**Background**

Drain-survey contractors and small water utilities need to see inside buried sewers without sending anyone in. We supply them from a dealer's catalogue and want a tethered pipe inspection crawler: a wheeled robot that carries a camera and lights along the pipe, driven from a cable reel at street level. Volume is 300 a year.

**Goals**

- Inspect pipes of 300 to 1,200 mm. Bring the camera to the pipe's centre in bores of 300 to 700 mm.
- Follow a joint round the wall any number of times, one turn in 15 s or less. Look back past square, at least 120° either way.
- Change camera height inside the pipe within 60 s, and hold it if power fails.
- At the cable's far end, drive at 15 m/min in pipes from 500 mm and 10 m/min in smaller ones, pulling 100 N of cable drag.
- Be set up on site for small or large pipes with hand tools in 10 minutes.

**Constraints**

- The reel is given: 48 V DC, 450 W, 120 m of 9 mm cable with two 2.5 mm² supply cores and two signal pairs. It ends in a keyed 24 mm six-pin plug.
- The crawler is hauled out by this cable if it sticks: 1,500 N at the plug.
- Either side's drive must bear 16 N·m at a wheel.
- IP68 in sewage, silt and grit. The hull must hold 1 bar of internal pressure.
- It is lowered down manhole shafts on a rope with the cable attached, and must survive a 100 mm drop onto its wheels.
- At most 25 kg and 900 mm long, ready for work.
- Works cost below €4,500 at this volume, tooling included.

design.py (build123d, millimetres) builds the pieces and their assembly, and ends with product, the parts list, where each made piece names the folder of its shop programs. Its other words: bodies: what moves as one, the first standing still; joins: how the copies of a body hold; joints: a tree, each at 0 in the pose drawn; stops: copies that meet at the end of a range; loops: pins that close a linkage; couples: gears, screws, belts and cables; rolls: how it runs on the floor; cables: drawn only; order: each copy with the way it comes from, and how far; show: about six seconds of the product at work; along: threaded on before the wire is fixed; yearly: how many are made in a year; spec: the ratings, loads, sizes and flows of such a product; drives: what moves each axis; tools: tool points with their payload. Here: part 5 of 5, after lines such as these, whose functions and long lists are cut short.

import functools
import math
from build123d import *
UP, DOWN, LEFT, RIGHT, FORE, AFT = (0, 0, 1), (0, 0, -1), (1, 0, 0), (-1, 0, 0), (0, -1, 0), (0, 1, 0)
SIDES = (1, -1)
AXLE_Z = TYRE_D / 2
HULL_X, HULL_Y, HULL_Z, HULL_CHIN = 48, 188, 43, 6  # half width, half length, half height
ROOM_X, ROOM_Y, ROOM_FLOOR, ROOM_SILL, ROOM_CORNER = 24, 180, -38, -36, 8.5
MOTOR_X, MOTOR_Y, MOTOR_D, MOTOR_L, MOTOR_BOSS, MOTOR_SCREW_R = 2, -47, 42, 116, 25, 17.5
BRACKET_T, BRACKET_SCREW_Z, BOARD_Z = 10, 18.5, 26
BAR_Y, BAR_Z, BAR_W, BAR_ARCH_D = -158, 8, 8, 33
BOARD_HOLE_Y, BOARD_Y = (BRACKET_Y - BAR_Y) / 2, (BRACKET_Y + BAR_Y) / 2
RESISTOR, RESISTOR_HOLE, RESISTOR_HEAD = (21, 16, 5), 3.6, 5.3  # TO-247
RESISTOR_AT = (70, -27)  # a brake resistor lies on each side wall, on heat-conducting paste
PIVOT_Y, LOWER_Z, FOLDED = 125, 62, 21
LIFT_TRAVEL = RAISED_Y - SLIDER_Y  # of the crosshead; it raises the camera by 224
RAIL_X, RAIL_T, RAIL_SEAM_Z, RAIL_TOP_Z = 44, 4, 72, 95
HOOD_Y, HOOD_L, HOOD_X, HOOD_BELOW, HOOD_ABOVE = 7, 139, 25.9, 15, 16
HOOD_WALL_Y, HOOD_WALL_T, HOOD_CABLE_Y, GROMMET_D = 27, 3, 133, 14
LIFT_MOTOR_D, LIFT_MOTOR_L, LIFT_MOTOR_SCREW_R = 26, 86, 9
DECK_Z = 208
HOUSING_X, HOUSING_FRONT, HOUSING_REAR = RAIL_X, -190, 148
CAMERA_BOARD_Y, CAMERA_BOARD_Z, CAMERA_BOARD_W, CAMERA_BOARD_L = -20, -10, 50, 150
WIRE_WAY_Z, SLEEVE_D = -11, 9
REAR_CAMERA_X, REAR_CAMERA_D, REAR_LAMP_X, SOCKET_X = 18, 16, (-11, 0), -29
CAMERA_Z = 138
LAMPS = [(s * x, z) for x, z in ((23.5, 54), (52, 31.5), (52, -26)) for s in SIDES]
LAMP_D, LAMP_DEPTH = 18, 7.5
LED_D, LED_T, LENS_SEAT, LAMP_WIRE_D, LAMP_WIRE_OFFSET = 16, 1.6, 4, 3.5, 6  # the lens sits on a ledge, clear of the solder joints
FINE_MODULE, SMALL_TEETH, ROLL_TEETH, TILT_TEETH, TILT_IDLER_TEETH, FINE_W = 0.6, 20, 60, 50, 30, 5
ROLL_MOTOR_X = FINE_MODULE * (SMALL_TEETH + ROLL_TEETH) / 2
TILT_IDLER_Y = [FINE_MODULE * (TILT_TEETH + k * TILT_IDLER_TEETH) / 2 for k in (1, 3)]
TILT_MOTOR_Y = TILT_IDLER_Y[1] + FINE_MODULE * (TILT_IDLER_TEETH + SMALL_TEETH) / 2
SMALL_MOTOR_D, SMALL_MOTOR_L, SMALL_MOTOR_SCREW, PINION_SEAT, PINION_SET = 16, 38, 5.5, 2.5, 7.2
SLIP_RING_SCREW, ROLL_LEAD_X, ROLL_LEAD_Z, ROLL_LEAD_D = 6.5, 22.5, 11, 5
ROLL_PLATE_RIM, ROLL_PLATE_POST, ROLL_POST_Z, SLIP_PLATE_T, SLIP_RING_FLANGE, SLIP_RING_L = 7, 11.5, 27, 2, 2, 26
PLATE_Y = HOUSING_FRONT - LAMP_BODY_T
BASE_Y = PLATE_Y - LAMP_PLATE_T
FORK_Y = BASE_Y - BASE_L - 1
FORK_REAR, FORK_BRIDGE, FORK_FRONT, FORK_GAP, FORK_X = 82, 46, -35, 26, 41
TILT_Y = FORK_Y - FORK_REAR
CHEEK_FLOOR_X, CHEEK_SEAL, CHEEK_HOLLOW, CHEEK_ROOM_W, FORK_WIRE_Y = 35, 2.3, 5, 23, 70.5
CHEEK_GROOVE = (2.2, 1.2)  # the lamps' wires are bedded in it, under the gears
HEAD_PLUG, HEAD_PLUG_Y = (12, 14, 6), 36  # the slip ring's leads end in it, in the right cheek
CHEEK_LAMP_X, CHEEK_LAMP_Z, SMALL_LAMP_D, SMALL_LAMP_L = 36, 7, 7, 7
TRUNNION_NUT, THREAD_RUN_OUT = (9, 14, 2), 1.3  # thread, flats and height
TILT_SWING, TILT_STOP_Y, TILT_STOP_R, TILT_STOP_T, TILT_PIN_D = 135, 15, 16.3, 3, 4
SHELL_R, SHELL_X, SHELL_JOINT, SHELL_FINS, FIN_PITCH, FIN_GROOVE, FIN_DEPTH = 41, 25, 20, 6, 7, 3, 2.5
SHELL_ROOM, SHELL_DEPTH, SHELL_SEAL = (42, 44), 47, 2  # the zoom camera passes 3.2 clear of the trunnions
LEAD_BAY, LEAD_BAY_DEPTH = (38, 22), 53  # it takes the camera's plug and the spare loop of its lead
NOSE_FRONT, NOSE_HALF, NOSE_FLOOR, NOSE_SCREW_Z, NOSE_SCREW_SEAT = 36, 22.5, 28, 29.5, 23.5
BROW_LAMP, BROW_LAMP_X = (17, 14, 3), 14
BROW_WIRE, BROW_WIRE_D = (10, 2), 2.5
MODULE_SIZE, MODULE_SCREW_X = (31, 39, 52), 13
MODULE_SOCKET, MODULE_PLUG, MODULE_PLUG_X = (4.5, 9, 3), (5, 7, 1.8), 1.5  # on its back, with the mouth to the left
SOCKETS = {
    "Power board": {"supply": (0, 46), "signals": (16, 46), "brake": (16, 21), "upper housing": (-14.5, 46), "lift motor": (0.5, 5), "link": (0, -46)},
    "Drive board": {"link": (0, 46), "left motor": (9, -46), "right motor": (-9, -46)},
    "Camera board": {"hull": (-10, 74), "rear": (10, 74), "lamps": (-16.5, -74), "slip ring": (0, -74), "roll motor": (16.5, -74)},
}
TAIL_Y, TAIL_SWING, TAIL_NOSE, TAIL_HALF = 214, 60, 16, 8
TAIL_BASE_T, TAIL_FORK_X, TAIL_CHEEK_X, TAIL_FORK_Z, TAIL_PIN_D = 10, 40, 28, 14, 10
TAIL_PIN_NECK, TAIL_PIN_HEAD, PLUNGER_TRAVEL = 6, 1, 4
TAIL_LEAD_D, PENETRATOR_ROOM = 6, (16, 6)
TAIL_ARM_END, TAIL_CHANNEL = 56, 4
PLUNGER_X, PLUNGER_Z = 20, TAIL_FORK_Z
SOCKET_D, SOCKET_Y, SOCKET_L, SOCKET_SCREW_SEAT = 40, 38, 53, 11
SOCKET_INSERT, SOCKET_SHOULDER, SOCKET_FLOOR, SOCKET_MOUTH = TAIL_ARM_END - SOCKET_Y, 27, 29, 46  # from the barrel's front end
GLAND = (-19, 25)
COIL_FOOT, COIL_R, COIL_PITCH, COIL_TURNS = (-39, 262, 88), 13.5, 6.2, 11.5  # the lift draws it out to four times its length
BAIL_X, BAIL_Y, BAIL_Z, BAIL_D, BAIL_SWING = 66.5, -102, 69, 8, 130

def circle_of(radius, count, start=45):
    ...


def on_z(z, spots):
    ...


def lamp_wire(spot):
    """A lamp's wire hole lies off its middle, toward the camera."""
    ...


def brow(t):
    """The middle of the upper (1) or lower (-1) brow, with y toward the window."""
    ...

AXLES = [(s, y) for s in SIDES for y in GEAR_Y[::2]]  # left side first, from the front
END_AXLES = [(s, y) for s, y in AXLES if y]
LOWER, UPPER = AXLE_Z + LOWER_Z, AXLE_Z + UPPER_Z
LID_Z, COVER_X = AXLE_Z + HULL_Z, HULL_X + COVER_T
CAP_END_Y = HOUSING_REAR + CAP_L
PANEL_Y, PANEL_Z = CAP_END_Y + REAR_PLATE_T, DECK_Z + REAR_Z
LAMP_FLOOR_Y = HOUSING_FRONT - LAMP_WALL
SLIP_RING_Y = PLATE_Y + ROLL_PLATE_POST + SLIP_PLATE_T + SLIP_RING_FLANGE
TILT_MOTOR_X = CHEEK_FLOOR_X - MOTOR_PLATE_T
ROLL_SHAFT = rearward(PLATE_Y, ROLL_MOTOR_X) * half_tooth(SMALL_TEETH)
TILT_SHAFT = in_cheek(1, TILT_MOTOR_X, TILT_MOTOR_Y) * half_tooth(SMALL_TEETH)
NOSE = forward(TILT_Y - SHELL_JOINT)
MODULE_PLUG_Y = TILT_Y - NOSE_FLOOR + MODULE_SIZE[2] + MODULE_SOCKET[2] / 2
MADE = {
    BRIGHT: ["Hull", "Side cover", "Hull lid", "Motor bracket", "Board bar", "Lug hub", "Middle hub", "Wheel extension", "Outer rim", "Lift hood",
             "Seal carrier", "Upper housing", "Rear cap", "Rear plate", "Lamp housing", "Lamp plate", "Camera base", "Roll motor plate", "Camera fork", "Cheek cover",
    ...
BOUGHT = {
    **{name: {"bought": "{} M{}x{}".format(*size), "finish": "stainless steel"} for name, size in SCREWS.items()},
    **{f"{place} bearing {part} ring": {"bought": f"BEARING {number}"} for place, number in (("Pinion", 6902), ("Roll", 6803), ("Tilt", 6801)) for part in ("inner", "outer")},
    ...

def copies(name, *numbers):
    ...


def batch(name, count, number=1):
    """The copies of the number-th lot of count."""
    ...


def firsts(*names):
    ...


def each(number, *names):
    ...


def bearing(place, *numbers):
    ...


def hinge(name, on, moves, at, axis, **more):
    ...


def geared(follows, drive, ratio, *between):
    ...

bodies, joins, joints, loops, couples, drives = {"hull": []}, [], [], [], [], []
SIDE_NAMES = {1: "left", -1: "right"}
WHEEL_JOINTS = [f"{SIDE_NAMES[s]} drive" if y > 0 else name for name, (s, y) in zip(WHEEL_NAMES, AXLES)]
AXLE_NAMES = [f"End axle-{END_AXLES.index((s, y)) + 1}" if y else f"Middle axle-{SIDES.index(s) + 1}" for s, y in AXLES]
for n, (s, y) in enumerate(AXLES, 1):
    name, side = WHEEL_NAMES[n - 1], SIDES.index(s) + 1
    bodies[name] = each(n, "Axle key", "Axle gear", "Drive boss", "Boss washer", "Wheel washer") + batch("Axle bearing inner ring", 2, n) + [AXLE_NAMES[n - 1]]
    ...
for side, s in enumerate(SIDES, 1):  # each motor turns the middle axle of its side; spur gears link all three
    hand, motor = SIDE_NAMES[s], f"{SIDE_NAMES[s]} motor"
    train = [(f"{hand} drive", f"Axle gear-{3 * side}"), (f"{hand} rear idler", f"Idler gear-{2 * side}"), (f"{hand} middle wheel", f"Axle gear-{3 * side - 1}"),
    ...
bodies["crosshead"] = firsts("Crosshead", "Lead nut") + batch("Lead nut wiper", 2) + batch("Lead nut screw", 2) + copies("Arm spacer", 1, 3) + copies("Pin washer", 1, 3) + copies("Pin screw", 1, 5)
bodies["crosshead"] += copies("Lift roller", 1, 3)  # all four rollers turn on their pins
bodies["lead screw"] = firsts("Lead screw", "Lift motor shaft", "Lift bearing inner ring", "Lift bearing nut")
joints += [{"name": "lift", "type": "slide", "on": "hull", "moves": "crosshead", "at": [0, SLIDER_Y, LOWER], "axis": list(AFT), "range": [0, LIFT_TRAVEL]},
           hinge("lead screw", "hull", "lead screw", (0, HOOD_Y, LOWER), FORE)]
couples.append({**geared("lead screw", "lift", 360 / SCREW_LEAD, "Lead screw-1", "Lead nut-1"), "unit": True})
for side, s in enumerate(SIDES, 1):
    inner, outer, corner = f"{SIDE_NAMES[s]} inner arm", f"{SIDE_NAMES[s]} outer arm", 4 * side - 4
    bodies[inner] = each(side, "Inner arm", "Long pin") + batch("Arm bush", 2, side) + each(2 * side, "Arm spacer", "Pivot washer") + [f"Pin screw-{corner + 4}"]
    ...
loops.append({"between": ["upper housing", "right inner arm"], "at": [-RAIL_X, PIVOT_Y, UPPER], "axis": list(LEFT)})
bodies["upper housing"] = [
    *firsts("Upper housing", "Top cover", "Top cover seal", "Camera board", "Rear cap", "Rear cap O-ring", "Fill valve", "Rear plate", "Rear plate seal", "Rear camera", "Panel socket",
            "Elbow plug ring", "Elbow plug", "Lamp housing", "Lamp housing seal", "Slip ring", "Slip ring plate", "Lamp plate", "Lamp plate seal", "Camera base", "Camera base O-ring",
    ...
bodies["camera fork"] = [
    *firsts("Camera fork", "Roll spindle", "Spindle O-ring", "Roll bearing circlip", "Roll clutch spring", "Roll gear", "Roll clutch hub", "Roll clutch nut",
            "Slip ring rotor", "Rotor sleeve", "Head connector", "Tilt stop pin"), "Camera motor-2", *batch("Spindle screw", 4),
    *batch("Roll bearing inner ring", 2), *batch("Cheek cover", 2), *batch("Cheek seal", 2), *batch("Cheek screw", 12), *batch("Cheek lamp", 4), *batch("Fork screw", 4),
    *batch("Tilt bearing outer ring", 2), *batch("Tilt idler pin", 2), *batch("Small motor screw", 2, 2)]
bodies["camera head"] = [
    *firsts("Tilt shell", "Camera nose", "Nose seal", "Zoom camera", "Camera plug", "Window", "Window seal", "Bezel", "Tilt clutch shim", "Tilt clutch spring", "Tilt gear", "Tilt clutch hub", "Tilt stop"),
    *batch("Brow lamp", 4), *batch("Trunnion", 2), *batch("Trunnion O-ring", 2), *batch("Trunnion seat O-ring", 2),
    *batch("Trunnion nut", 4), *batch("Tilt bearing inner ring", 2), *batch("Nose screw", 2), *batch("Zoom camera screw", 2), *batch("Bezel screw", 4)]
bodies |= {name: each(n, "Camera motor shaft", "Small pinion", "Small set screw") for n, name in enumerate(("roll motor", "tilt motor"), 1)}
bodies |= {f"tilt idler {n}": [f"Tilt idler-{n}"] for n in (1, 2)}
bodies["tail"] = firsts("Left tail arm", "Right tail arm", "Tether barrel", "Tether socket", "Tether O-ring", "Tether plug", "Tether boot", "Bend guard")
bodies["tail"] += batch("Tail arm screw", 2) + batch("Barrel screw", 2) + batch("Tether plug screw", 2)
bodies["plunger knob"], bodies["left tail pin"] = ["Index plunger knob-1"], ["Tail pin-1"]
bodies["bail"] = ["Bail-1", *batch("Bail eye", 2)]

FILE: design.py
joints += [
    hinge("upper housing", "left inner arm", "upper housing", (RAIL_X, PIVOT_Y, UPPER), LEFT),
    hinge("camera roll", "upper housing", "camera fork", (0, FORK_Y, CAMERA_Z), AFT),
    hinge("roll motor", "upper housing", "roll motor", (ROLL_MOTOR_X, PLATE_Y, CAMERA_Z), AFT),
    hinge("camera tilt", "camera fork", "camera head", (0, TILT_Y, CAMERA_Z), LEFT, range=[-TILT_SWING, TILT_SWING]),
    *[hinge(f"tilt idler {n}", "camera fork", f"tilt idler {n}", (FORK_X, TILT_Y + y, CAMERA_Z), LEFT) for n, y in enumerate(TILT_IDLER_Y, 1)],
    hinge("tilt motor", "camera fork", "tilt motor", (TILT_MOTOR_X, TILT_Y + TILT_MOTOR_Y, CAMERA_Z), LEFT),
    hinge("bail", "hull", "bail", (0, BAIL_Y, AXLE_Z + BAIL_Z), LEFT, range=[0, BAIL_SWING], holds_by="hand"),
    hinge("tail", "hull", "tail", (0, TAIL_Y, AXLE_Z), LEFT, range=[0, TAIL_SWING], holds_by="hand", after={"bail": 90}),
    {"name": "tail pin catch", "type": "slide", "on": "hull", "moves": "plunger knob", "at": [PLUNGER_X, TAIL_Y, AXLE_Z + PLUNGER_Z], "axis": list(UP), "range": [0, PLUNGER_TRAVEL], "holds_by": "hand"},
    {"name": "tail pin", "type": "slide", "on": "hull", "moves": "left tail pin", "at": [TAIL_CHEEK_X, TAIL_Y, AXLE_Z], "axis": list(LEFT), "range": [0, TAIL_CHEEK_X - TAIL_CHANNEL],
     "comes_out": True, "after": {"tail pin catch": PLUNGER_TRAVEL}},
]
couples += [
    geared("roll motor", "camera roll", -ROLL_TEETH / SMALL_TEETH, "Small pinion-1", "Roll gear-1"),
    geared("tilt idler 1", "camera tilt", -TILT_TEETH / TILT_IDLER_TEETH, "Tilt idler-1", "Tilt gear-1"),
    geared("tilt idler 2", "tilt idler 1", -1, "Tilt idler-2", "Tilt idler-1"),
    geared("tilt motor", "tilt idler 2", -TILT_IDLER_TEETH / SMALL_TEETH, "Small pinion-2", "Tilt idler-2"),
]
drives += [
    {"joint": "lift", "by": firsts("Lift motor", "Lift motor shaft"), "rated": 1200, "peak": 2750, "speed": 3.2},  # 2.2 N m on the screw: 18% efficient when dry and silted, 40% when greased
    {"joint": "camera roll", "by": each(1, "Camera motor", "Camera motor shaft"), "rated": 0.8, "peak": 1.2, "speed": 30},
    {"joint": "camera tilt", "by": each(2, "Camera motor", "Camera motor shaft"), "rated": 0.6, "peak": 0.9, "speed": 36},
]
joins += [
    ["Lift seal-1", "Seal carrier-1", "press"], ["Roll seal-1", "Camera base-1", "press"], ["Camera base dowel-1", "Lamp plate-1", "press"],
    # The glue is potting that also seals, and beds the leads in their holes: epoxy round rear camera and small lamps, heat-conducting silicone round LEDs and lenses
    *[[copy, "Camera nose-1", "glue"] for copy in batch("Brow lamp", 4)],
    *[[copy, "Rear plate-1", "glue"] for copy in ["Rear camera-1", *batch("Rear lamp", 2)]],
    *[[copy, "Lamp plate-1", "glue"] for copy in batch("Lamp LED", 6) + batch("Lamp lens", 6)],
    *[[copy, "Camera fork-1", "glue"] for copy in ["Head connector-1", *batch("Cheek lamp", 4)]],
    *[[copy, "Camera fork-1", "press"] for copy in ["Tilt stop pin-1", *batch("Tilt idler pin", 2)]],
    ["Camera plug-1", "Zoom camera-1", "press"], ["Rotor sleeve-1", "Roll spindle-1", "press"], ["Slip ring rotor-1", "Rotor sleeve-1", "press"],
    *[[copy, "Bail-1", "weld"] for copy in batch("Bail eye", 2)],
    ["Lid grommet-1", "Hull lid-1", "press"], ["Motor plate grommet-1", "Roll motor plate-1", "press"], ["Wire sleeve-1", "Upper housing-1", "press"],
    ["Bail stop pin-1", "Left bail bracket-1", "press"], ["Bail stop pin-2", "Right bail bracket-1", "press"],
]


def put(what, way=None, travel=30):
    what = [f"{what}-1" if what[0] != "@" and not what[-1].isdigit() else what] if isinstance(what, str) else what
    if way is None:
        return {"put": what}
    return {"put": what, "path": [list(move) for move in way]} if isinstance(way, list) else {"put": what, "from": list(way), "travel": travel}


def unit(name, way, travel, *steps):
    """Built aside, then put in as one."""
    return [{"group": name, "steps": list(steps)}, put("@" + name, way, travel)]


def axle_order(n):
    """Gear and inner rings are pressed on at the bench."""
    s, _ = AXLES[n - 1]
    out, inside = (s, 0, 0), (-s, 0, 0)
    return unit(f"axle {n}", out, 50, put(AXLE_NAMES[n - 1]), put(f"Axle key-{n}", (0, s, 0), 10), put(f"Axle gear-{n}", out, 50),
                *[put(f"{name}-{k}", side, 50) for name in ("Axle bearing inner ring", "Thrust washer") for k, side in ((2 * n - 1, inside), (2 * n, out))])


def drive_order():
    steps = [put("Hull"), put("Penetrator", AFT), put("Cable gland", AFT), put("Fill valve-2", FORE)]
    for side, s in enumerate(SIDES, 1):
        out, beside = (s, 0, 0), [(-12 * s, 0, 0), (0, 0, 90)]
        steps += [put(f"Resistor screw-{side}", out, 40), *[put(copy, beside) for copy in each(side, "Brake resistor", "Resistor washer", "Resistor nut")]]
        steps += [put([f"Axle bearing outer ring-{6 * side - k}" for k in (5, 3, 1)], out), put(f"Bevel wheel-{side}", [(-3 * s, 0, 0), (0, 0, 90)]), *axle_order(3 * side - 1)]
    steps.append(put(batch("Bevel wheel set screw", 2), UP, 50))
    for side, s in enumerate(SIDES, 1):
        ahead = (0, s, 0)
        steps += unit(f"{SIDE_NAMES[s]} gear motor", [(0, -12 * s, 0), (0, 0, 80)], 0, put(each(side, "Drive motor", "Drive motor shaft")), put(f"Motor bracket-{side}", ahead, 40),
                      *unit(f"{SIDE_NAMES[s]} pinion", ahead, 30, put(f"Bevel pinion-{side}"), put(bearing("Pinion", side), (0, -s, 0))), put(batch("Drive motor screw", 4, side), ahead))
        steps += [put(copies("Bracket screw", 4 * side - 3, 4 * side - 2), LEFT, 40), put(copies("Bracket screw", 4 * side - 1, 4 * side), RIGHT, 40)]
    steps += [put(batch("Board bar", 2), UP), put(batch("Bar screw", 2), LEFT, 40), put(batch("Bar screw", 2, 2), RIGHT, 40)]
    for side, s in enumerate(SIDES, 1):
        out = (s, 0, 0)
        steps += [*axle_order(3 * side - 2), *axle_order(3 * side), put(batch("Idler pin", 2, side), out)]
        for k in (2 * side - 1, 2 * side):
            steps += unit(f"idler {k}", out, 30, put(f"Idler gear-{k}"), put(f"Idler bush-{k}", (-s, 0, 0), 15))
    return steps + [put(firsts("Drive board", "Power board"), UP), put(batch("Board screw", 8), UP), put("Lid seal", UP)]


def lift_order():
    hood = unit("hood", UP, 30, put("Lift hood"), put(firsts("Lift motor", "Lift motor shaft"), [(0, 15, 0), (0, 0, -40)]), put(batch("Lift motor screw", 4), FORE, 45),
                *unit("spindle", FORE, 40, put("Lead screw"), put(bearing("Lift", 1), AFT), put("Lift bearing nut", AFT)),
                *unit("carrier", FORE, 200, put("Seal carrier"), put("Carrier O-ring", AFT, 10), put("Lift seal", FORE, 15)), put(batch("Carrier screw", 2), FORE))
    steps = unit("lid", UP, 30, put("Hull lid"), put("Lid grommet", DOWN), put("Hood seal", UP), *hood, put(batch("Hood screw", 6), DOWN)) + [put(batch("Lid screw", 12), UP, 45)]
    steps += unit("crosshead", FORE, 45, put("Crosshead"), put(["Lead nut-1", *batch("Lead nut wiper", 2)], FORE), put(batch("Lead nut screw", 2), FORE))
    for side, s in enumerate(SIDES, 1):
        out, inside = (s, 0, 0), (-s, 0, 0)
        steps += unit(f"{SIDE_NAMES[s]} scissor", out, 30, put(f"Inner arm-{side}"), put([f"Arm bush-{2 * side - 1}", f"Long pin-{side}"], inside), put(f"Arm bush-{2 * side}", out),
                      *unit(f"{SIDE_NAMES[s]} outer arm", out, 20, put(f"Outer arm-{side}"), put(batch("Short pin", 2, side), inside)), put(f"Centre pin-{side}", out),
                      put(f"Pin washer-{4 + side}", inside), put(f"Pin screw-{8 + side}", inside))
        steps += [put(batch("Arm spacer", 2, side), out), put(batch("Lift roller", 2, side), out)]
        steps += unit(f"{SIDE_NAMES[s]} lower rail", out, 20, put(f"Lower rail-{side}"), put(f"Rail bush-{2 * side - 1}", inside))
        steps += [put(batch("Rail lock washer", 4, side), out), put(batch("Lower rail screw", 4, side) + batch("Lower rail button screw", 2, side), out)]
        steps += unit(f"{SIDE_NAMES[s]} upper rail", out, 20, put(f"Upper rail-{side}"), put(f"Rail bush-{2 * side}", inside), put(f"Warning label-{side}", out))
        steps += [put(batch("Pin washer", 2, side) + batch("Pivot washer", 2, side), out), put(batch("Pin screw", 4, side), out), put(f"Side cover seal-{side}", out, 40)]
        steps += unit(f"{SIDE_NAMES[s]} cover", out, 45, put(f"Side cover-{side}"), put([f"Axle bearing outer ring-{6 * side - k}" for k in (4, 2, 0)], inside, 15))
        steps += [put(batch("Side cover screw", 12, side), out), put(batch("Axle seal", 3, side), out)]
    steps += [put("Upper housing", UP, 60), put(batch("Upper rail screw", 3), LEFT), put(batch("Upper rail screw", 3, 2), RIGHT), put("Wire sleeve", AFT)]
    steps += unit("rear cap", AFT, 30, put("Rear cap"), put("Rear cap O-ring", FORE), put("Fill valve", LEFT)) + [put(batch("Rear cap screw", 2), AFT), put("Rear plate seal", AFT)]
    steps += unit("rear plate", AFT, 30, put("Rear plate"), put(["Rear camera-1", "Panel socket-1", *batch("Rear lamp", 2)], AFT))
    return steps + [put(batch("Rear plate screw", 5), AFT), put(firsts("Elbow plug ring", "Elbow plug"), AFT)]


def camera_order():
    # The camera's lead is threaded out through the right trunnion. Its plug reaches 50 out of the shell, and goes on before the nose goes in
    nose = unit("nose", FORE, 65, put("Camera nose"), put(batch("Brow lamp", 2), (0, -1, 1), 10), put(batch("Brow lamp", 2, 2), (0, -1, -1), 10), put("Zoom camera", AFT),
                put(batch("Zoom camera screw", 2), FORE), put("Window seal", FORE), put("Window", FORE), put("Bezel", FORE), put(batch("Bezel screw", 4), FORE), put("Camera plug", LEFT))
    fork = [put("Camera fork"), put(batch("Cheek lamp", 4) + batch("Fork screw", 4), FORE), put("Tilt shell", FORE, 90)]
    for n, s in enumerate(SIDES, 1):
        out = (s, 0, 0)
        fork += unit(f"trunnion {n}", out, 30, put(f"Trunnion-{n}"), put(f"Trunnion O-ring-{n}", (-s, 0, 0), 15), put(f"Trunnion seat O-ring-{n}", (-s, 0, 0), 15))
        stack = ["Tilt clutch shim", "Tilt clutch spring", "Tilt gear", "Tilt clutch hub"] if s > 0 else ["Tilt stop"]
        fork += [put(f"Trunnion nut-{2 * n - 1}", [(-5 * s, 0, 0), (0, -50, 0)]), put(bearing("Tilt", n), out), *[put(name, out) for name in stack], put(f"Trunnion nut-{2 * n}", out)]
    fork += [put("Tilt stop pin", RIGHT), put(each(2, "Camera motor", "Camera motor shaft"), RIGHT, 100), put(batch("Small motor screw", 2, 2), LEFT), put(batch("Tilt idler pin", 2), LEFT),
             put("Tilt idler-1", LEFT), put("Tilt idler-2", LEFT), put("Small pinion-2", LEFT), put("Small set screw-2", TILT_SHAFT.x_axis.direction, 10), put("Nose seal", FORE), *nose, put(batch("Nose screw", 2), FORE)]
    cheeks = [put("Head connector", RIGHT)]  # they are shut last, once a pull wire has drawn the slip ring's leads through
    for n, s in enumerate(SIDES, 1):
        cheeks += [put(f"Cheek seal-{n}", (s, 0, 0)), put(f"Cheek cover-{n}", (s, 0, 0)), put(batch("Cheek screw", 6, n), (s, 0, 0))]
    fork += [put("Spindle O-ring", AFT), put("Roll spindle", AFT), put(batch("Spindle screw", 4), AFT, 70)]
    roll_drive = unit("roll drive", AFT, 50, put("Roll motor plate"), put("Motor plate grommet", AFT), put(each(1, "Camera motor", "Camera motor shaft"), FORE), put(batch("Small motor screw", 2), AFT),
                      put("Small pinion-1", AFT), put("Small set screw-1", ROLL_SHAFT.x_axis.direction, 10))
    camera = unit("camera", FORE, 40, put("Lamp plate"), put(batch("Lamp LED", 6), FORE), put(batch("Lamp lens", 6), FORE), put(firsts("Camera base dowel", "Camera base O-ring"), FORE),
                  *unit("base", FORE, 20, put("Camera base"), put(bearing("Roll", 1), FORE), put(bearing("Roll", 2), AFT), put("Roll seal", FORE)),
                  *roll_drive, put(batch("Camera base screw", 4), AFT), *unit("fork", FORE, 70, *fork),
                  *[put(name, AFT) for name in ("Roll bearing circlip", "Roll clutch spring", "Roll gear", "Roll clutch hub", "Roll clutch nut", "Rotor sleeve")],
                  put("Slip ring plate", AFT), put(batch("Slip ring plate screw", 2), AFT), put(firsts("Slip ring", "Slip ring rotor"), AFT), put(batch("Slip ring screw", 2), AFT), *cheeks)
    steps = unit("lamp housing", FORE, 30, put("Lamp housing"), put("Lamp housing seal", AFT))
    steps += [put(batch("Lamp housing screw", 4), FORE, 40), put("Lamp plate seal", FORE), *camera, put(batch("Lamp plate screw", 7), FORE, 20)]
    return steps + [put("Camera board", UP), put(batch("Board screw", 4, 3), UP), put("Top cover seal", UP), put("Top cover", UP), put(batch("Top cover screw", 8), UP)]


def outfit_order():
    # The socket hangs on the penetrator's lead; the tail is built round both, and so comes off again with the hull shut
    steps = unit("tail", AFT, 8, put("Right tail arm"), put("Tether socket", LEFT), put("Left tail arm", LEFT), put(batch("Tail arm screw", 2), LEFT), put("Tether O-ring", AFT),
                 put("Tether barrel", AFT, 45), put(batch("Barrel screw", 2), LEFT, 40), put("Tail fork", DOWN, 40))
    steps += [put(batch("Tail fork screw", 4), AFT, 50), put("Cable guard", AFT), put(batch("Cable guard screw", 2), AFT, 70)]
    steps += [put("Tail pin-1", LEFT), put("Tail pin-2", RIGHT), put(firsts("Index plunger", "Index plunger knob"), UP, 15), put("Tail pin set screw", UP, 15)]
    steps += [put("Wire guard", FORE), put(batch("Wire guard set screw", 2), DOWN)]
    for side, s in enumerate(SIDES, 1):
        steps += [put(f"{SIDE_NAMES[s].capitalize()} bail bracket", (s, 0, 0)), *[put(batch(name, 2, side), (s, 0, 0)) for name in ("Bracket washer", "Bracket lock washer", "Bail bracket screw")]]
    steps += unit("bail", UP, 120, put("Bail"), put(batch("Bail eye", 2), FORE))
    for side, s in enumerate(SIDES, 1):
        steps += [put(each(side, "Bail bush", "Bail stop pin"), (s, 0, 0)), put(f"Bail screw-{side}", (s, 0, 0))]
    for n, (s, y) in enumerate(AXLES, 1):
        out, inside = (s, 0, 0), (-s, 0, 0)
        kind, k = ("Lug", END_AXLES.index((s, y)) + 1) if y else ("Middle", SIDES.index(s) + 1)
        screws = [put(batch(name, 4, k), out, 45) for name in (["Hub screw"] if y else ["Hub lock washer", "Middle hub screw"])]
        steps += unit(f"small wheel {n}", out, 40, put(f"{kind} hub-{k}"), put(f"{kind} tyre-{k}", out, 45), put(f"Drive boss-{n}", inside), *screws)
        steps.append(put(f"Boss washer-{n}", out, 40))
        if y:
            steps.append(put(f"Wheel stud-{k}", out, 50))
            steps += unit(f"large wheel {k}", out, 50, put(f"Inner rim-{k}"), put(each(k, "Large tyre", "Tyre foam"), out, 80), put(f"Outer rim-{k}", out), put(f"Wheel extension-{k}", inside, 70), put(batch("Rim screw", 10, k), out))
        steps += [put(f"Wheel washer-{n}", out), put(f"{'Large' if y else 'Middle'} wheel screw-{k}", out, 100 if y else 40)]
    return steps + [put(firsts("Tether plug", "Tether boot", "Bend guard"), AFT), put("Tether plug screw-1", LEFT), put("Tether plug screw-2", RIGHT)]


def way(body, radius, *corners):
    """Points of a cable along corners that are rounded to radius."""
    corners = [Vector(c) for c in corners]
    points = [(corners[0], corners[1] - corners[0])]
    for a, b, c in zip(corners, corners[1:], corners[2:]):
        before, after = (b - a).normalized(), (c - b).normalized()
        half = math.radians(before.get_angle(after)) / 2
        middle = b + (after - before).normalized() * radius * (1 / math.cos(half) - 1)
        points += [(b - before * radius * math.tan(half), before), (middle, before + after), (b + after * radius * math.tan(half), after)]
    points.append((corners[-1], corners[-1] - corners[-2]))
    apart = [point for point, last in zip(points, [None, *points]) if last is None or (point[0] - last[0]).length > 0.3]
    return [[body, [round(v, 2) for v in at], [round(v, 3) for v in heading.normalized()]] for at, heading in apart]


def cable(d, finish, *stretches):
    """stretches: a body, then the corners that it carries."""
    return {"d": d, "finish": finish, "through": [point for body, *corners in stretches for point in way(body, 3.15 * d, *corners)]}


def plug_at(board, name):
    """Where a cable ends in a board's socket."""
    x, y = SOCKETS[board][name]
    return (x, y + BOARD_AT[board][0], BOARD_AT[board][1])


def in_fork(*corners):
    return ("camera fork", *[(x, TILT_Y + y, CAMERA_Z + z) for x, y, z in corners])


def to_cheek_lamp(s, t):
    """Along the groove and round the trunnion."""
    return [*[(s * GROOVE_X, y, t * z) for y, z in ((12.6, GROOVE_Z), *circle_of(16.2, 12, 60)[:3], (-13.8, 8.9), (-19, 8.9))], (s * CHEEK_LAMP_X, FORK_FRONT + SMALL_LAMP_L + 1, t * CHEEK_LAMP_Z)]


def to_brow_lamp(s, t):
    """From the zoom camera's lamp output, along its top or underside."""
    hole = [brow(t).from_local_coords((s * BROW_WIRE[0], BROW_WIRE[1], -deep)) for deep in (10, BROW_LAMP[2])]
    corners = [(hole[0].X, t * MODULE_SIZE[1] / 2, -30), (hole[0].X, hole[0].Y, -24), *hole]
    return ("camera head", *[(NOSE * Pos(corner)).position for corner in corners])


def to_zoom_camera():
    """Out of the trunnion, back between its nut and the camera's flank, and round a spare loop to the plug."""
    lane, loop = (MODULE_SIZE[0] / 2 + SHELL_ROOM[0] / 2 - TRUNNION_NUT[2]) / 2, TILT_Y - SHELL_JOINT + LEAD_BAY_DEPTH - 1
    corners = [(-SHELL_X, TILT_Y), (-lane, TILT_Y), (-lane, loop), (lane, loop), (lane, MODULE_PLUG_Y), (MODULE_PLUG_X + MODULE_PLUG[0], MODULE_PLUG_Y)]
    return ("camera head", *on_z(CAMERA_Z, corners))


def to_brake_resistor(s):
    """Under the motor and through the board bar's arch, then up and over the signal socket."""
    (x, y, z), wall = plug_at("Power board", "brake"), s * (ROOM_X - RESISTOR[2] / 2)
    start, low, lane = RESISTOR_AT[0] + RESISTOR[0] - RESISTOR_HEAD, AXLE_Z + RESISTOR_AT[1], 11 + 2 * s
    return ("hull", (wall, start, low), (wall, start + 10, low), (lane, -BAR_Y - 15, low), (lane, TURN_Y - 2, low), (x + 1.6 * s, TURN_Y - 2, z + 2), (x + 1.6 * s, y + 10, z + 2), (x + 1.5 * s, y, z))


def in_lamp(*corners):
    return [(x, y, CAMERA_Z + z) for x, y, z in corners]


def coiled_cable():
    """It hangs in moulded turns behind the hull, beside the tail's swing."""
    (x, y, z), r, pitch = COIL_FOOT, COIL_R, COIL_PITCH
    turns = [["hull", [x + r * math.cos(a), y + r * math.sin(a), z + pitch * a / math.tau], [-math.sin(a), math.cos(a), pitch / math.tau / r]] for a in (k * math.pi / 4 for k in range(round(8 * COIL_TURNS) + 1))]
    gland = way("hull", 20, (GLAND[0], HULL_Y + 10, AXLE_Z + GLAND[1]), (GLAND[0], HULL_Y + 28, AXLE_Z + GLAND[1]))
    elbow = way("upper housing", 20, (SOCKET_X - 8, CAP_END_Y + 52, PANEL_Z - 44), (SOCKET_X, CAP_END_Y + 30, PANEL_Z - 46), (SOCKET_X, CAP_END_Y + 30, PANEL_Z - 16))
    return {"d": 6, "finish": ORANGE, "through": gland + turns + elbow}


ORANGE, BLACK = "#f0561e plastic", "black rubber"
BOARD_AT = {"Drive board": (BOARD_Y, AXLE_Z + BOARD_Z + 6.5), "Power board": (-BOARD_Y, AXLE_Z + BOARD_Z + 7), "Camera board": (CAMERA_BOARD_Y, DECK_Z + CAMERA_BOARD_Z + 4)}
PLUG_Z, POWER_Z, TRAY_Z = (z for _, z in BOARD_AT.values())
MOTOR_END, TURN_Y, FLOOR_Z, LOOP_Z = MOTOR_L - MOTOR_Y, ROOM_Y - 4, AXLE_Z + ROOM_SILL + 3, LID_Z - 3.5
WAY_Z, LAMP_WIRE_Y, ROTOR_Y = DECK_Z + WIRE_WAY_Z, LAMP_FLOOR_Y - 9, SLIP_RING_Y - SLIP_RING_L - TILT_Y
LAMP_WIRES = [lamp_wire(spot) for spot in LAMPS]

LAMP_PAD_Y = BASE_Y + LAMP_DEPTH - LED_T
PLUG_FRONT, PLUG_REAR, FLAT_CABLE_X = HEAD_PLUG_Y - HEAD_PLUG[0] / 2, HEAD_PLUG_Y + HEAD_PLUG[0] / 2, FORK_X + CHEEK_HOLLOW - 0.7
GROOVE_X, GROOVE_Z = CHEEK_FLOOR_X - CHEEK_GROOVE[1] / 2, (CHEEK_ROOM_W - CHEEK_GROOVE[0]) / 2

# Supply. The reel holds a 10 A breaker and the stop button, whose relay cuts the tether's supply; the drives also stop 0.5 s after the last command.
#   48 V, 10 A   reel, tether, tether plug, tail lead, power board J1 (12 A, crimps for 1.5 to 2.5 mm2) and its 15 A fuse F1; over the link cable, on two contacts a pole, to the drive board
#                The reel's voltage is fixed. With every load at its limit 9.3 A flow, and 120 m of 2.5 mm2 cores leave 32 V: the wheels slow, and keep their torque
#                What the motors feed back is burnt in the brake resistors: a chopper on the power board switches them on at 51.3 V and off at 50.3
#   24 V, 5 A    step-down converter on the power board: lift driver, and 2.5 A through the coiled cable, on two pins a pole, to the camera board
#   12 V, 1.5 A  step-down converter on the camera board: both cameras, both camera motors and the small lamps
#   5 V, 0.2 A   a regulator each on drive and camera board: controllers, CAN, encoders, video driver, pressure sensor and inclinometer
# Signals. The return core lifts the crawler's ground by up to 8 V. The CAN transceivers work to 25 V; the video leaves by a differential driver
# on the camera board and two blocking capacitors. Each has a twisted pair, which ends in J5 of the power board.
# A TVS array that stands off 24 V guards the bus at its socket on the drive board and on the camera board.
# Loads
#   left and right drive motor, 2 A (3 A at the limit), with encoders: a bridge each on the drive board, J2 and J3; shorted windings brake
#   two brake resistors, 1.1 A and 56 W each, which they bear for good on the hull's walls: power board J6
#   lift motor, 1.25 A at the limit, with encoder: bridge on the power board, J4, through the lid; the lead screw locks itself
#     The controller lowers that limit as the scissor opens, so that a freshly greased screw lifts 350 N at most, and a dry one 160; what it carries weighs 50 N
#     It runs the lift only while the lift's button is held
#   six lamps in two strings, 1 A each: current regulators on the camera board, J3, through the front wall of the upper housing
#   roll motor, 0.08 A (0.12 A at the limit), with encoder: bridge on the camera board, J4, by the same way
#   tilt motor, the same, with encoder, zoom camera, cheek lamps and brow lamps: camera board J5, slip ring, hollow spindle, head connector, hollow trunnion and camera plug
#   rear camera and rear lamps: camera board J2, through the rear wall
# Lift and tilt find their zero against their stops, at low current, and the tilt again after its clutch has slipped; the zoom camera's level sensor gives that of the roll.
# Dry gas at 1 bar: the valve in the hull's front wall fills hull, gear cases and lift hood. That in the rear cap fills upper housing and lamp housing
# along the wire ways, then camera base, hollow spindle, cheeks, trunnions and head.
cables = [
    cable(9, ORANGE, ("tail", (0, TAIL_Y + SOCKET_Y + SOCKET_MOUTH + 100, AXLE_Z), (0, 480, AXLE_Z), (0, 640, AXLE_Z + 15))),
    cable(TAIL_LEAD_D, BLACK, ("tail", (0, TAIL_Y + TAIL_ARM_END - 5, AXLE_Z), (0, TAIL_Y + 12, AXLE_Z)), ("hull", (0, TAIL_Y - 14, AXLE_Z), (0, ROOM_Y, AXLE_Z))),
    *[cable(2.4, BLACK, ("hull", (1.2 * s, ROOM_Y, AXLE_Z + 1), (1.2 * s, ROOM_Y - 11, AXLE_Z + 1), (2.5 * s, ROOM_Y - 11, POWER_Z), Vector(plug_at("Power board", "supply")) + (2.5 * s, 0, 0))) for s in SIDES],  # its two cores of 1.5 mm2
    cable(2, BLACK, ("hull", (0, ROOM_Y, AXLE_Z - 1.2), (0, ROOM_Y - 8, AXLE_Z - 1.2), (8, ROOM_Y - 11, AXLE_Z + 6), (16, ROOM_Y - 12, POWER_Z - 2.5), Vector(plug_at("Power board", "signals")) - (0, 0, 2.5))),  # its two thin pairs
    *[cable(3, BLACK, to_brake_resistor(s)) for s in SIDES],
    cable(5, BLACK, ("hull", plug_at("Power board", "link"), (0, 0, POWER_Z + 2), plug_at("Drive board", "link"))),
    cable(4, BLACK, ("hull", (MOTOR_X, -MOTOR_END, AXLE_Z), (MOTOR_X, -TURN_Y, AXLE_Z), (9, -TURN_Y, PLUG_Z), plug_at("Drive board", "left motor"))),
    cable(4, BLACK, ("hull", (-MOTOR_X, MOTOR_END, AXLE_Z - 6), (-MOTOR_X, TURN_Y, AXLE_Z - 6), (-MOTOR_X, TURN_Y, FLOOR_Z), (-MOTOR_X, -TURN_Y, FLOOR_Z), (-9, -TURN_Y, PLUG_Z), plug_at("Drive board", "right motor"))),
    cable(3, BLACK, ("hull", (0, HOOD_Y + HOOD_WALL_Y + HOOD_WALL_T + LIFT_MOTOR_L, LOWER), (0, HOOD_CABLE_Y + 1, LOWER), (0, HOOD_CABLE_Y + 1, LOOP_Z),
                     (-12, 55, LOOP_Z), (12, 55, LOOP_Z), plug_at("Power board", "lift motor"))),  # its loop lets the lid rise until a hand reaches the plug
    cable(4, BLACK, ("hull", (GLAND[0], HULL_Y + 10, AXLE_Z + GLAND[1]), (GLAND[0], ROOM_Y - 3, AXLE_Z + GLAND[1]), (-15, ROOM_Y - 17, POWER_Z), plug_at("Power board", "upper housing"))),
    coiled_cable(),
    cable(3, BLACK, ("upper housing", (SOCKET_X, PANEL_Y - 10, PANEL_Z), (SOCKET_X, HOUSING_REAR + 9.3, PANEL_Z), (-1.8, HOUSING_REAR + 9.3, WAY_Z - 0.8), (-1.8, 120, WAY_Z - 0.8), (-10, 80, TRAY_Z), plug_at("Camera board", "hull"))),
    cable(2, BLACK, ("upper housing", (REAR_CAMERA_X, CAP_END_Y - 10, PANEL_Z), (REAR_CAMERA_X, HOUSING_REAR + 7.6, PANEL_Z), (2, HOUSING_REAR + 7.6, WAY_Z - 1), (2, 120, WAY_Z - 1), (10, 80, TRAY_Z), plug_at("Camera board", "rear"))),
    *[cable(1.2, BLACK, ("upper housing", (x, PANEL_Y - SMALL_LAMP_L, PANEL_Z), (x, CAP_END_Y - 6, PANEL_Z), (lane, HOUSING_REAR + 8, WAY_Z + 2), (lane, 120, WAY_Z + 2), (7.5 + lane, 80, TRAY_Z), plug_at("Camera board", "rear")))
      for x, lane in zip(REAR_LAMP_X, (-0.4, 1))],
    cable(2.5, BLACK, ("upper housing", plug_at("Camera board", "slip ring"), (0, -120, TRAY_Z), (0, -160, WAY_Z - 2.5), (0, LAMP_WIRE_Y + 2, WAY_Z - 2.5), *in_lamp((0, LAMP_WIRE_Y + 2, 44), (0, SLIP_RING_Y + 1.5, 35), (0, SLIP_RING_Y + 1.5, 2)))),
    cable(2, BLACK, ("upper housing", plug_at("Camera board", "roll motor"), (16, -120, TRAY_Z), (2.4, -160, WAY_Z - 1), (2.4, LAMP_FLOOR_Y - 5, WAY_Z - 1),
                     *in_lamp((ROLL_LEAD_X, LAMP_FLOOR_Y - 5, ROLL_LEAD_Z), (ROLL_LEAD_X, PLATE_Y - SMALL_MOTOR_L + 10, ROLL_LEAD_Z), (ROLL_MOTOR_X - 1, PLATE_Y - SMALL_MOTOR_L + 2, 6.5)))),
    *[cable(1.5, BLACK, ("upper housing", plug_at("Camera board", "lamps"), (s - 16, -120, TRAY_Z), (1.2 * s, -160, WAY_Z + 1.8), (1.2 * s, LAMP_WIRE_Y, WAY_Z + 1.8), *in_lamp((x, LAMP_WIRE_Y, z), (x, LAMP_PAD_Y, z))))
      for s, (x, z) in zip(SIDES, LAMP_WIRES)],
    *[cable(1.5, BLACK, ("upper housing", *in_lamp((a, LAMP_PAD_Y, b), (a, LAMP_WIRE_Y, b), (x, LAMP_WIRE_Y, z), (x, LAMP_PAD_Y, z)))) for (a, b), (x, z) in zip(LAMP_WIRES, LAMP_WIRES[2:])],
    cable(2, BLACK, in_fork((0, ROTOR_Y, 0), (0, FORK_WIRE_Y, 0), (-42, FORK_WIRE_Y, 0), (-39.5, PLUG_REAR, 0))),
    cable(1.5, BLACK, in_fork((-37, PLUG_REAR, 0), (-37, TILT_MOTOR_Y, 0), (TILT_MOTOR_X - SMALL_MOTOR_L, TILT_MOTOR_Y, 0))),
    cable(1, "#c8832e plastic", in_fork((-40, PLUG_FRONT, 0), (-FLAT_CABLE_X, 22, 0), (-FLAT_CABLE_X, 0, 0), (-38, 0, 0)), to_zoom_camera()),  # six fine wires: side by side, and loose where they twist
    *[cable(1, BLACK, in_fork((-36, PLUG_FRONT, 6 * t), (-36, 25, GROOVE_Z * t), (-GROOVE_X, 20, GROOVE_Z * t), *to_cheek_lamp(-1, t))) for t in SIDES],
    *[cable(1, BLACK, in_fork((-37.5, PLUG_REAR, 4 * t), (-37.5, FORK_WIRE_Y + 2, 2.4 * t), (GROOVE_X, FORK_WIRE_Y + 3.3, 0.5 * t),
                              (GROOVE_X, 72.8, 6.2 * t), (GROOVE_X, 67, GROOVE_Z * t), *to_cheek_lamp(1, t))) for t in SIDES],
    *[cable(1, BLACK, to_brow_lamp(s, t)) for s in SIDES for t in SIDES],
]

product = {
    "name": "Pipe inspection crawler",
    "yearly": 300,
    "pieces": {**{name: {"folder": name.lower().replace(" ", "_"), "material": material, "finish": finish} for (material, finish), names in MADE.items() for name in names}, **BOUGHT},
    "bodies": bodies,
    "joins": joins,
    "joints": joints,
    "stops": [
        {"joint": "lift", "at": 0, "between": ["Upper rail-1", "Lower rail-1"]}, {"joint": "lift", "at": LIFT_TRAVEL, "between": ["Crosshead-1", "Seal carrier-1"]},
        *[{"joint": "camera tilt", "at": s * TILT_SWING, "between": ["Tilt stop-1", "Tilt stop pin-1"]} for s in SIDES],
        *[{"joint": "bail", "at": at, "between": ["Bail eye-1", "Bail stop pin-1"]} for at in (0, BAIL_SWING)],
        *[{"joint": "tail", "at": at, "between": ["Left tail arm-1", "Tail fork-1"]} for at in (0, TAIL_SWING)],
    ],
    "loops": loops,
    "couples": couples,
    "rolls": {"along": list(FORE), "wheels": [[WHEEL_JOINTS[AXLES.index(axle)], f"Large tyre-{k}"] for k, axle in enumerate(END_AXLES, 1)]},
    "drives": drives,
    "tools": [{"on": "Window-1", "at": [0, TILT_Y - NOSE_FRONT, CAMERA_Z], "payload_kg": 0}],  # it carries nothing but its camera
    "cables": cables,
    "order": drive_order() + lift_order() + camera_order() + outfit_order(),
    "show": [
        {"light": True, "seconds": 0.4},
        {"move": {"roll": 460}, "seconds": 1.6},
        {"move": {"lift": LIFT_TRAVEL}, "seconds": 1.4},
        {"move": {"camera tilt": -90}, "seconds": 0.7},
        {"move": {"camera roll": 360}, "seconds": 1.6},
        {"move": {"camera tilt": 0, "lift": 0}, "seconds": 1.2},
    ],
    "spec": {
        "grams": 22000,
        "volts": 48, "watts": 450, "ip": 68,
        "loads": [{"on": "Tether plug-1", "newtons": 1500, "way": list(AFT)}, {"joint": "left drive", "newton_metres": 16}, {"in": "Hull-1", "bar": 1}],
    },
}
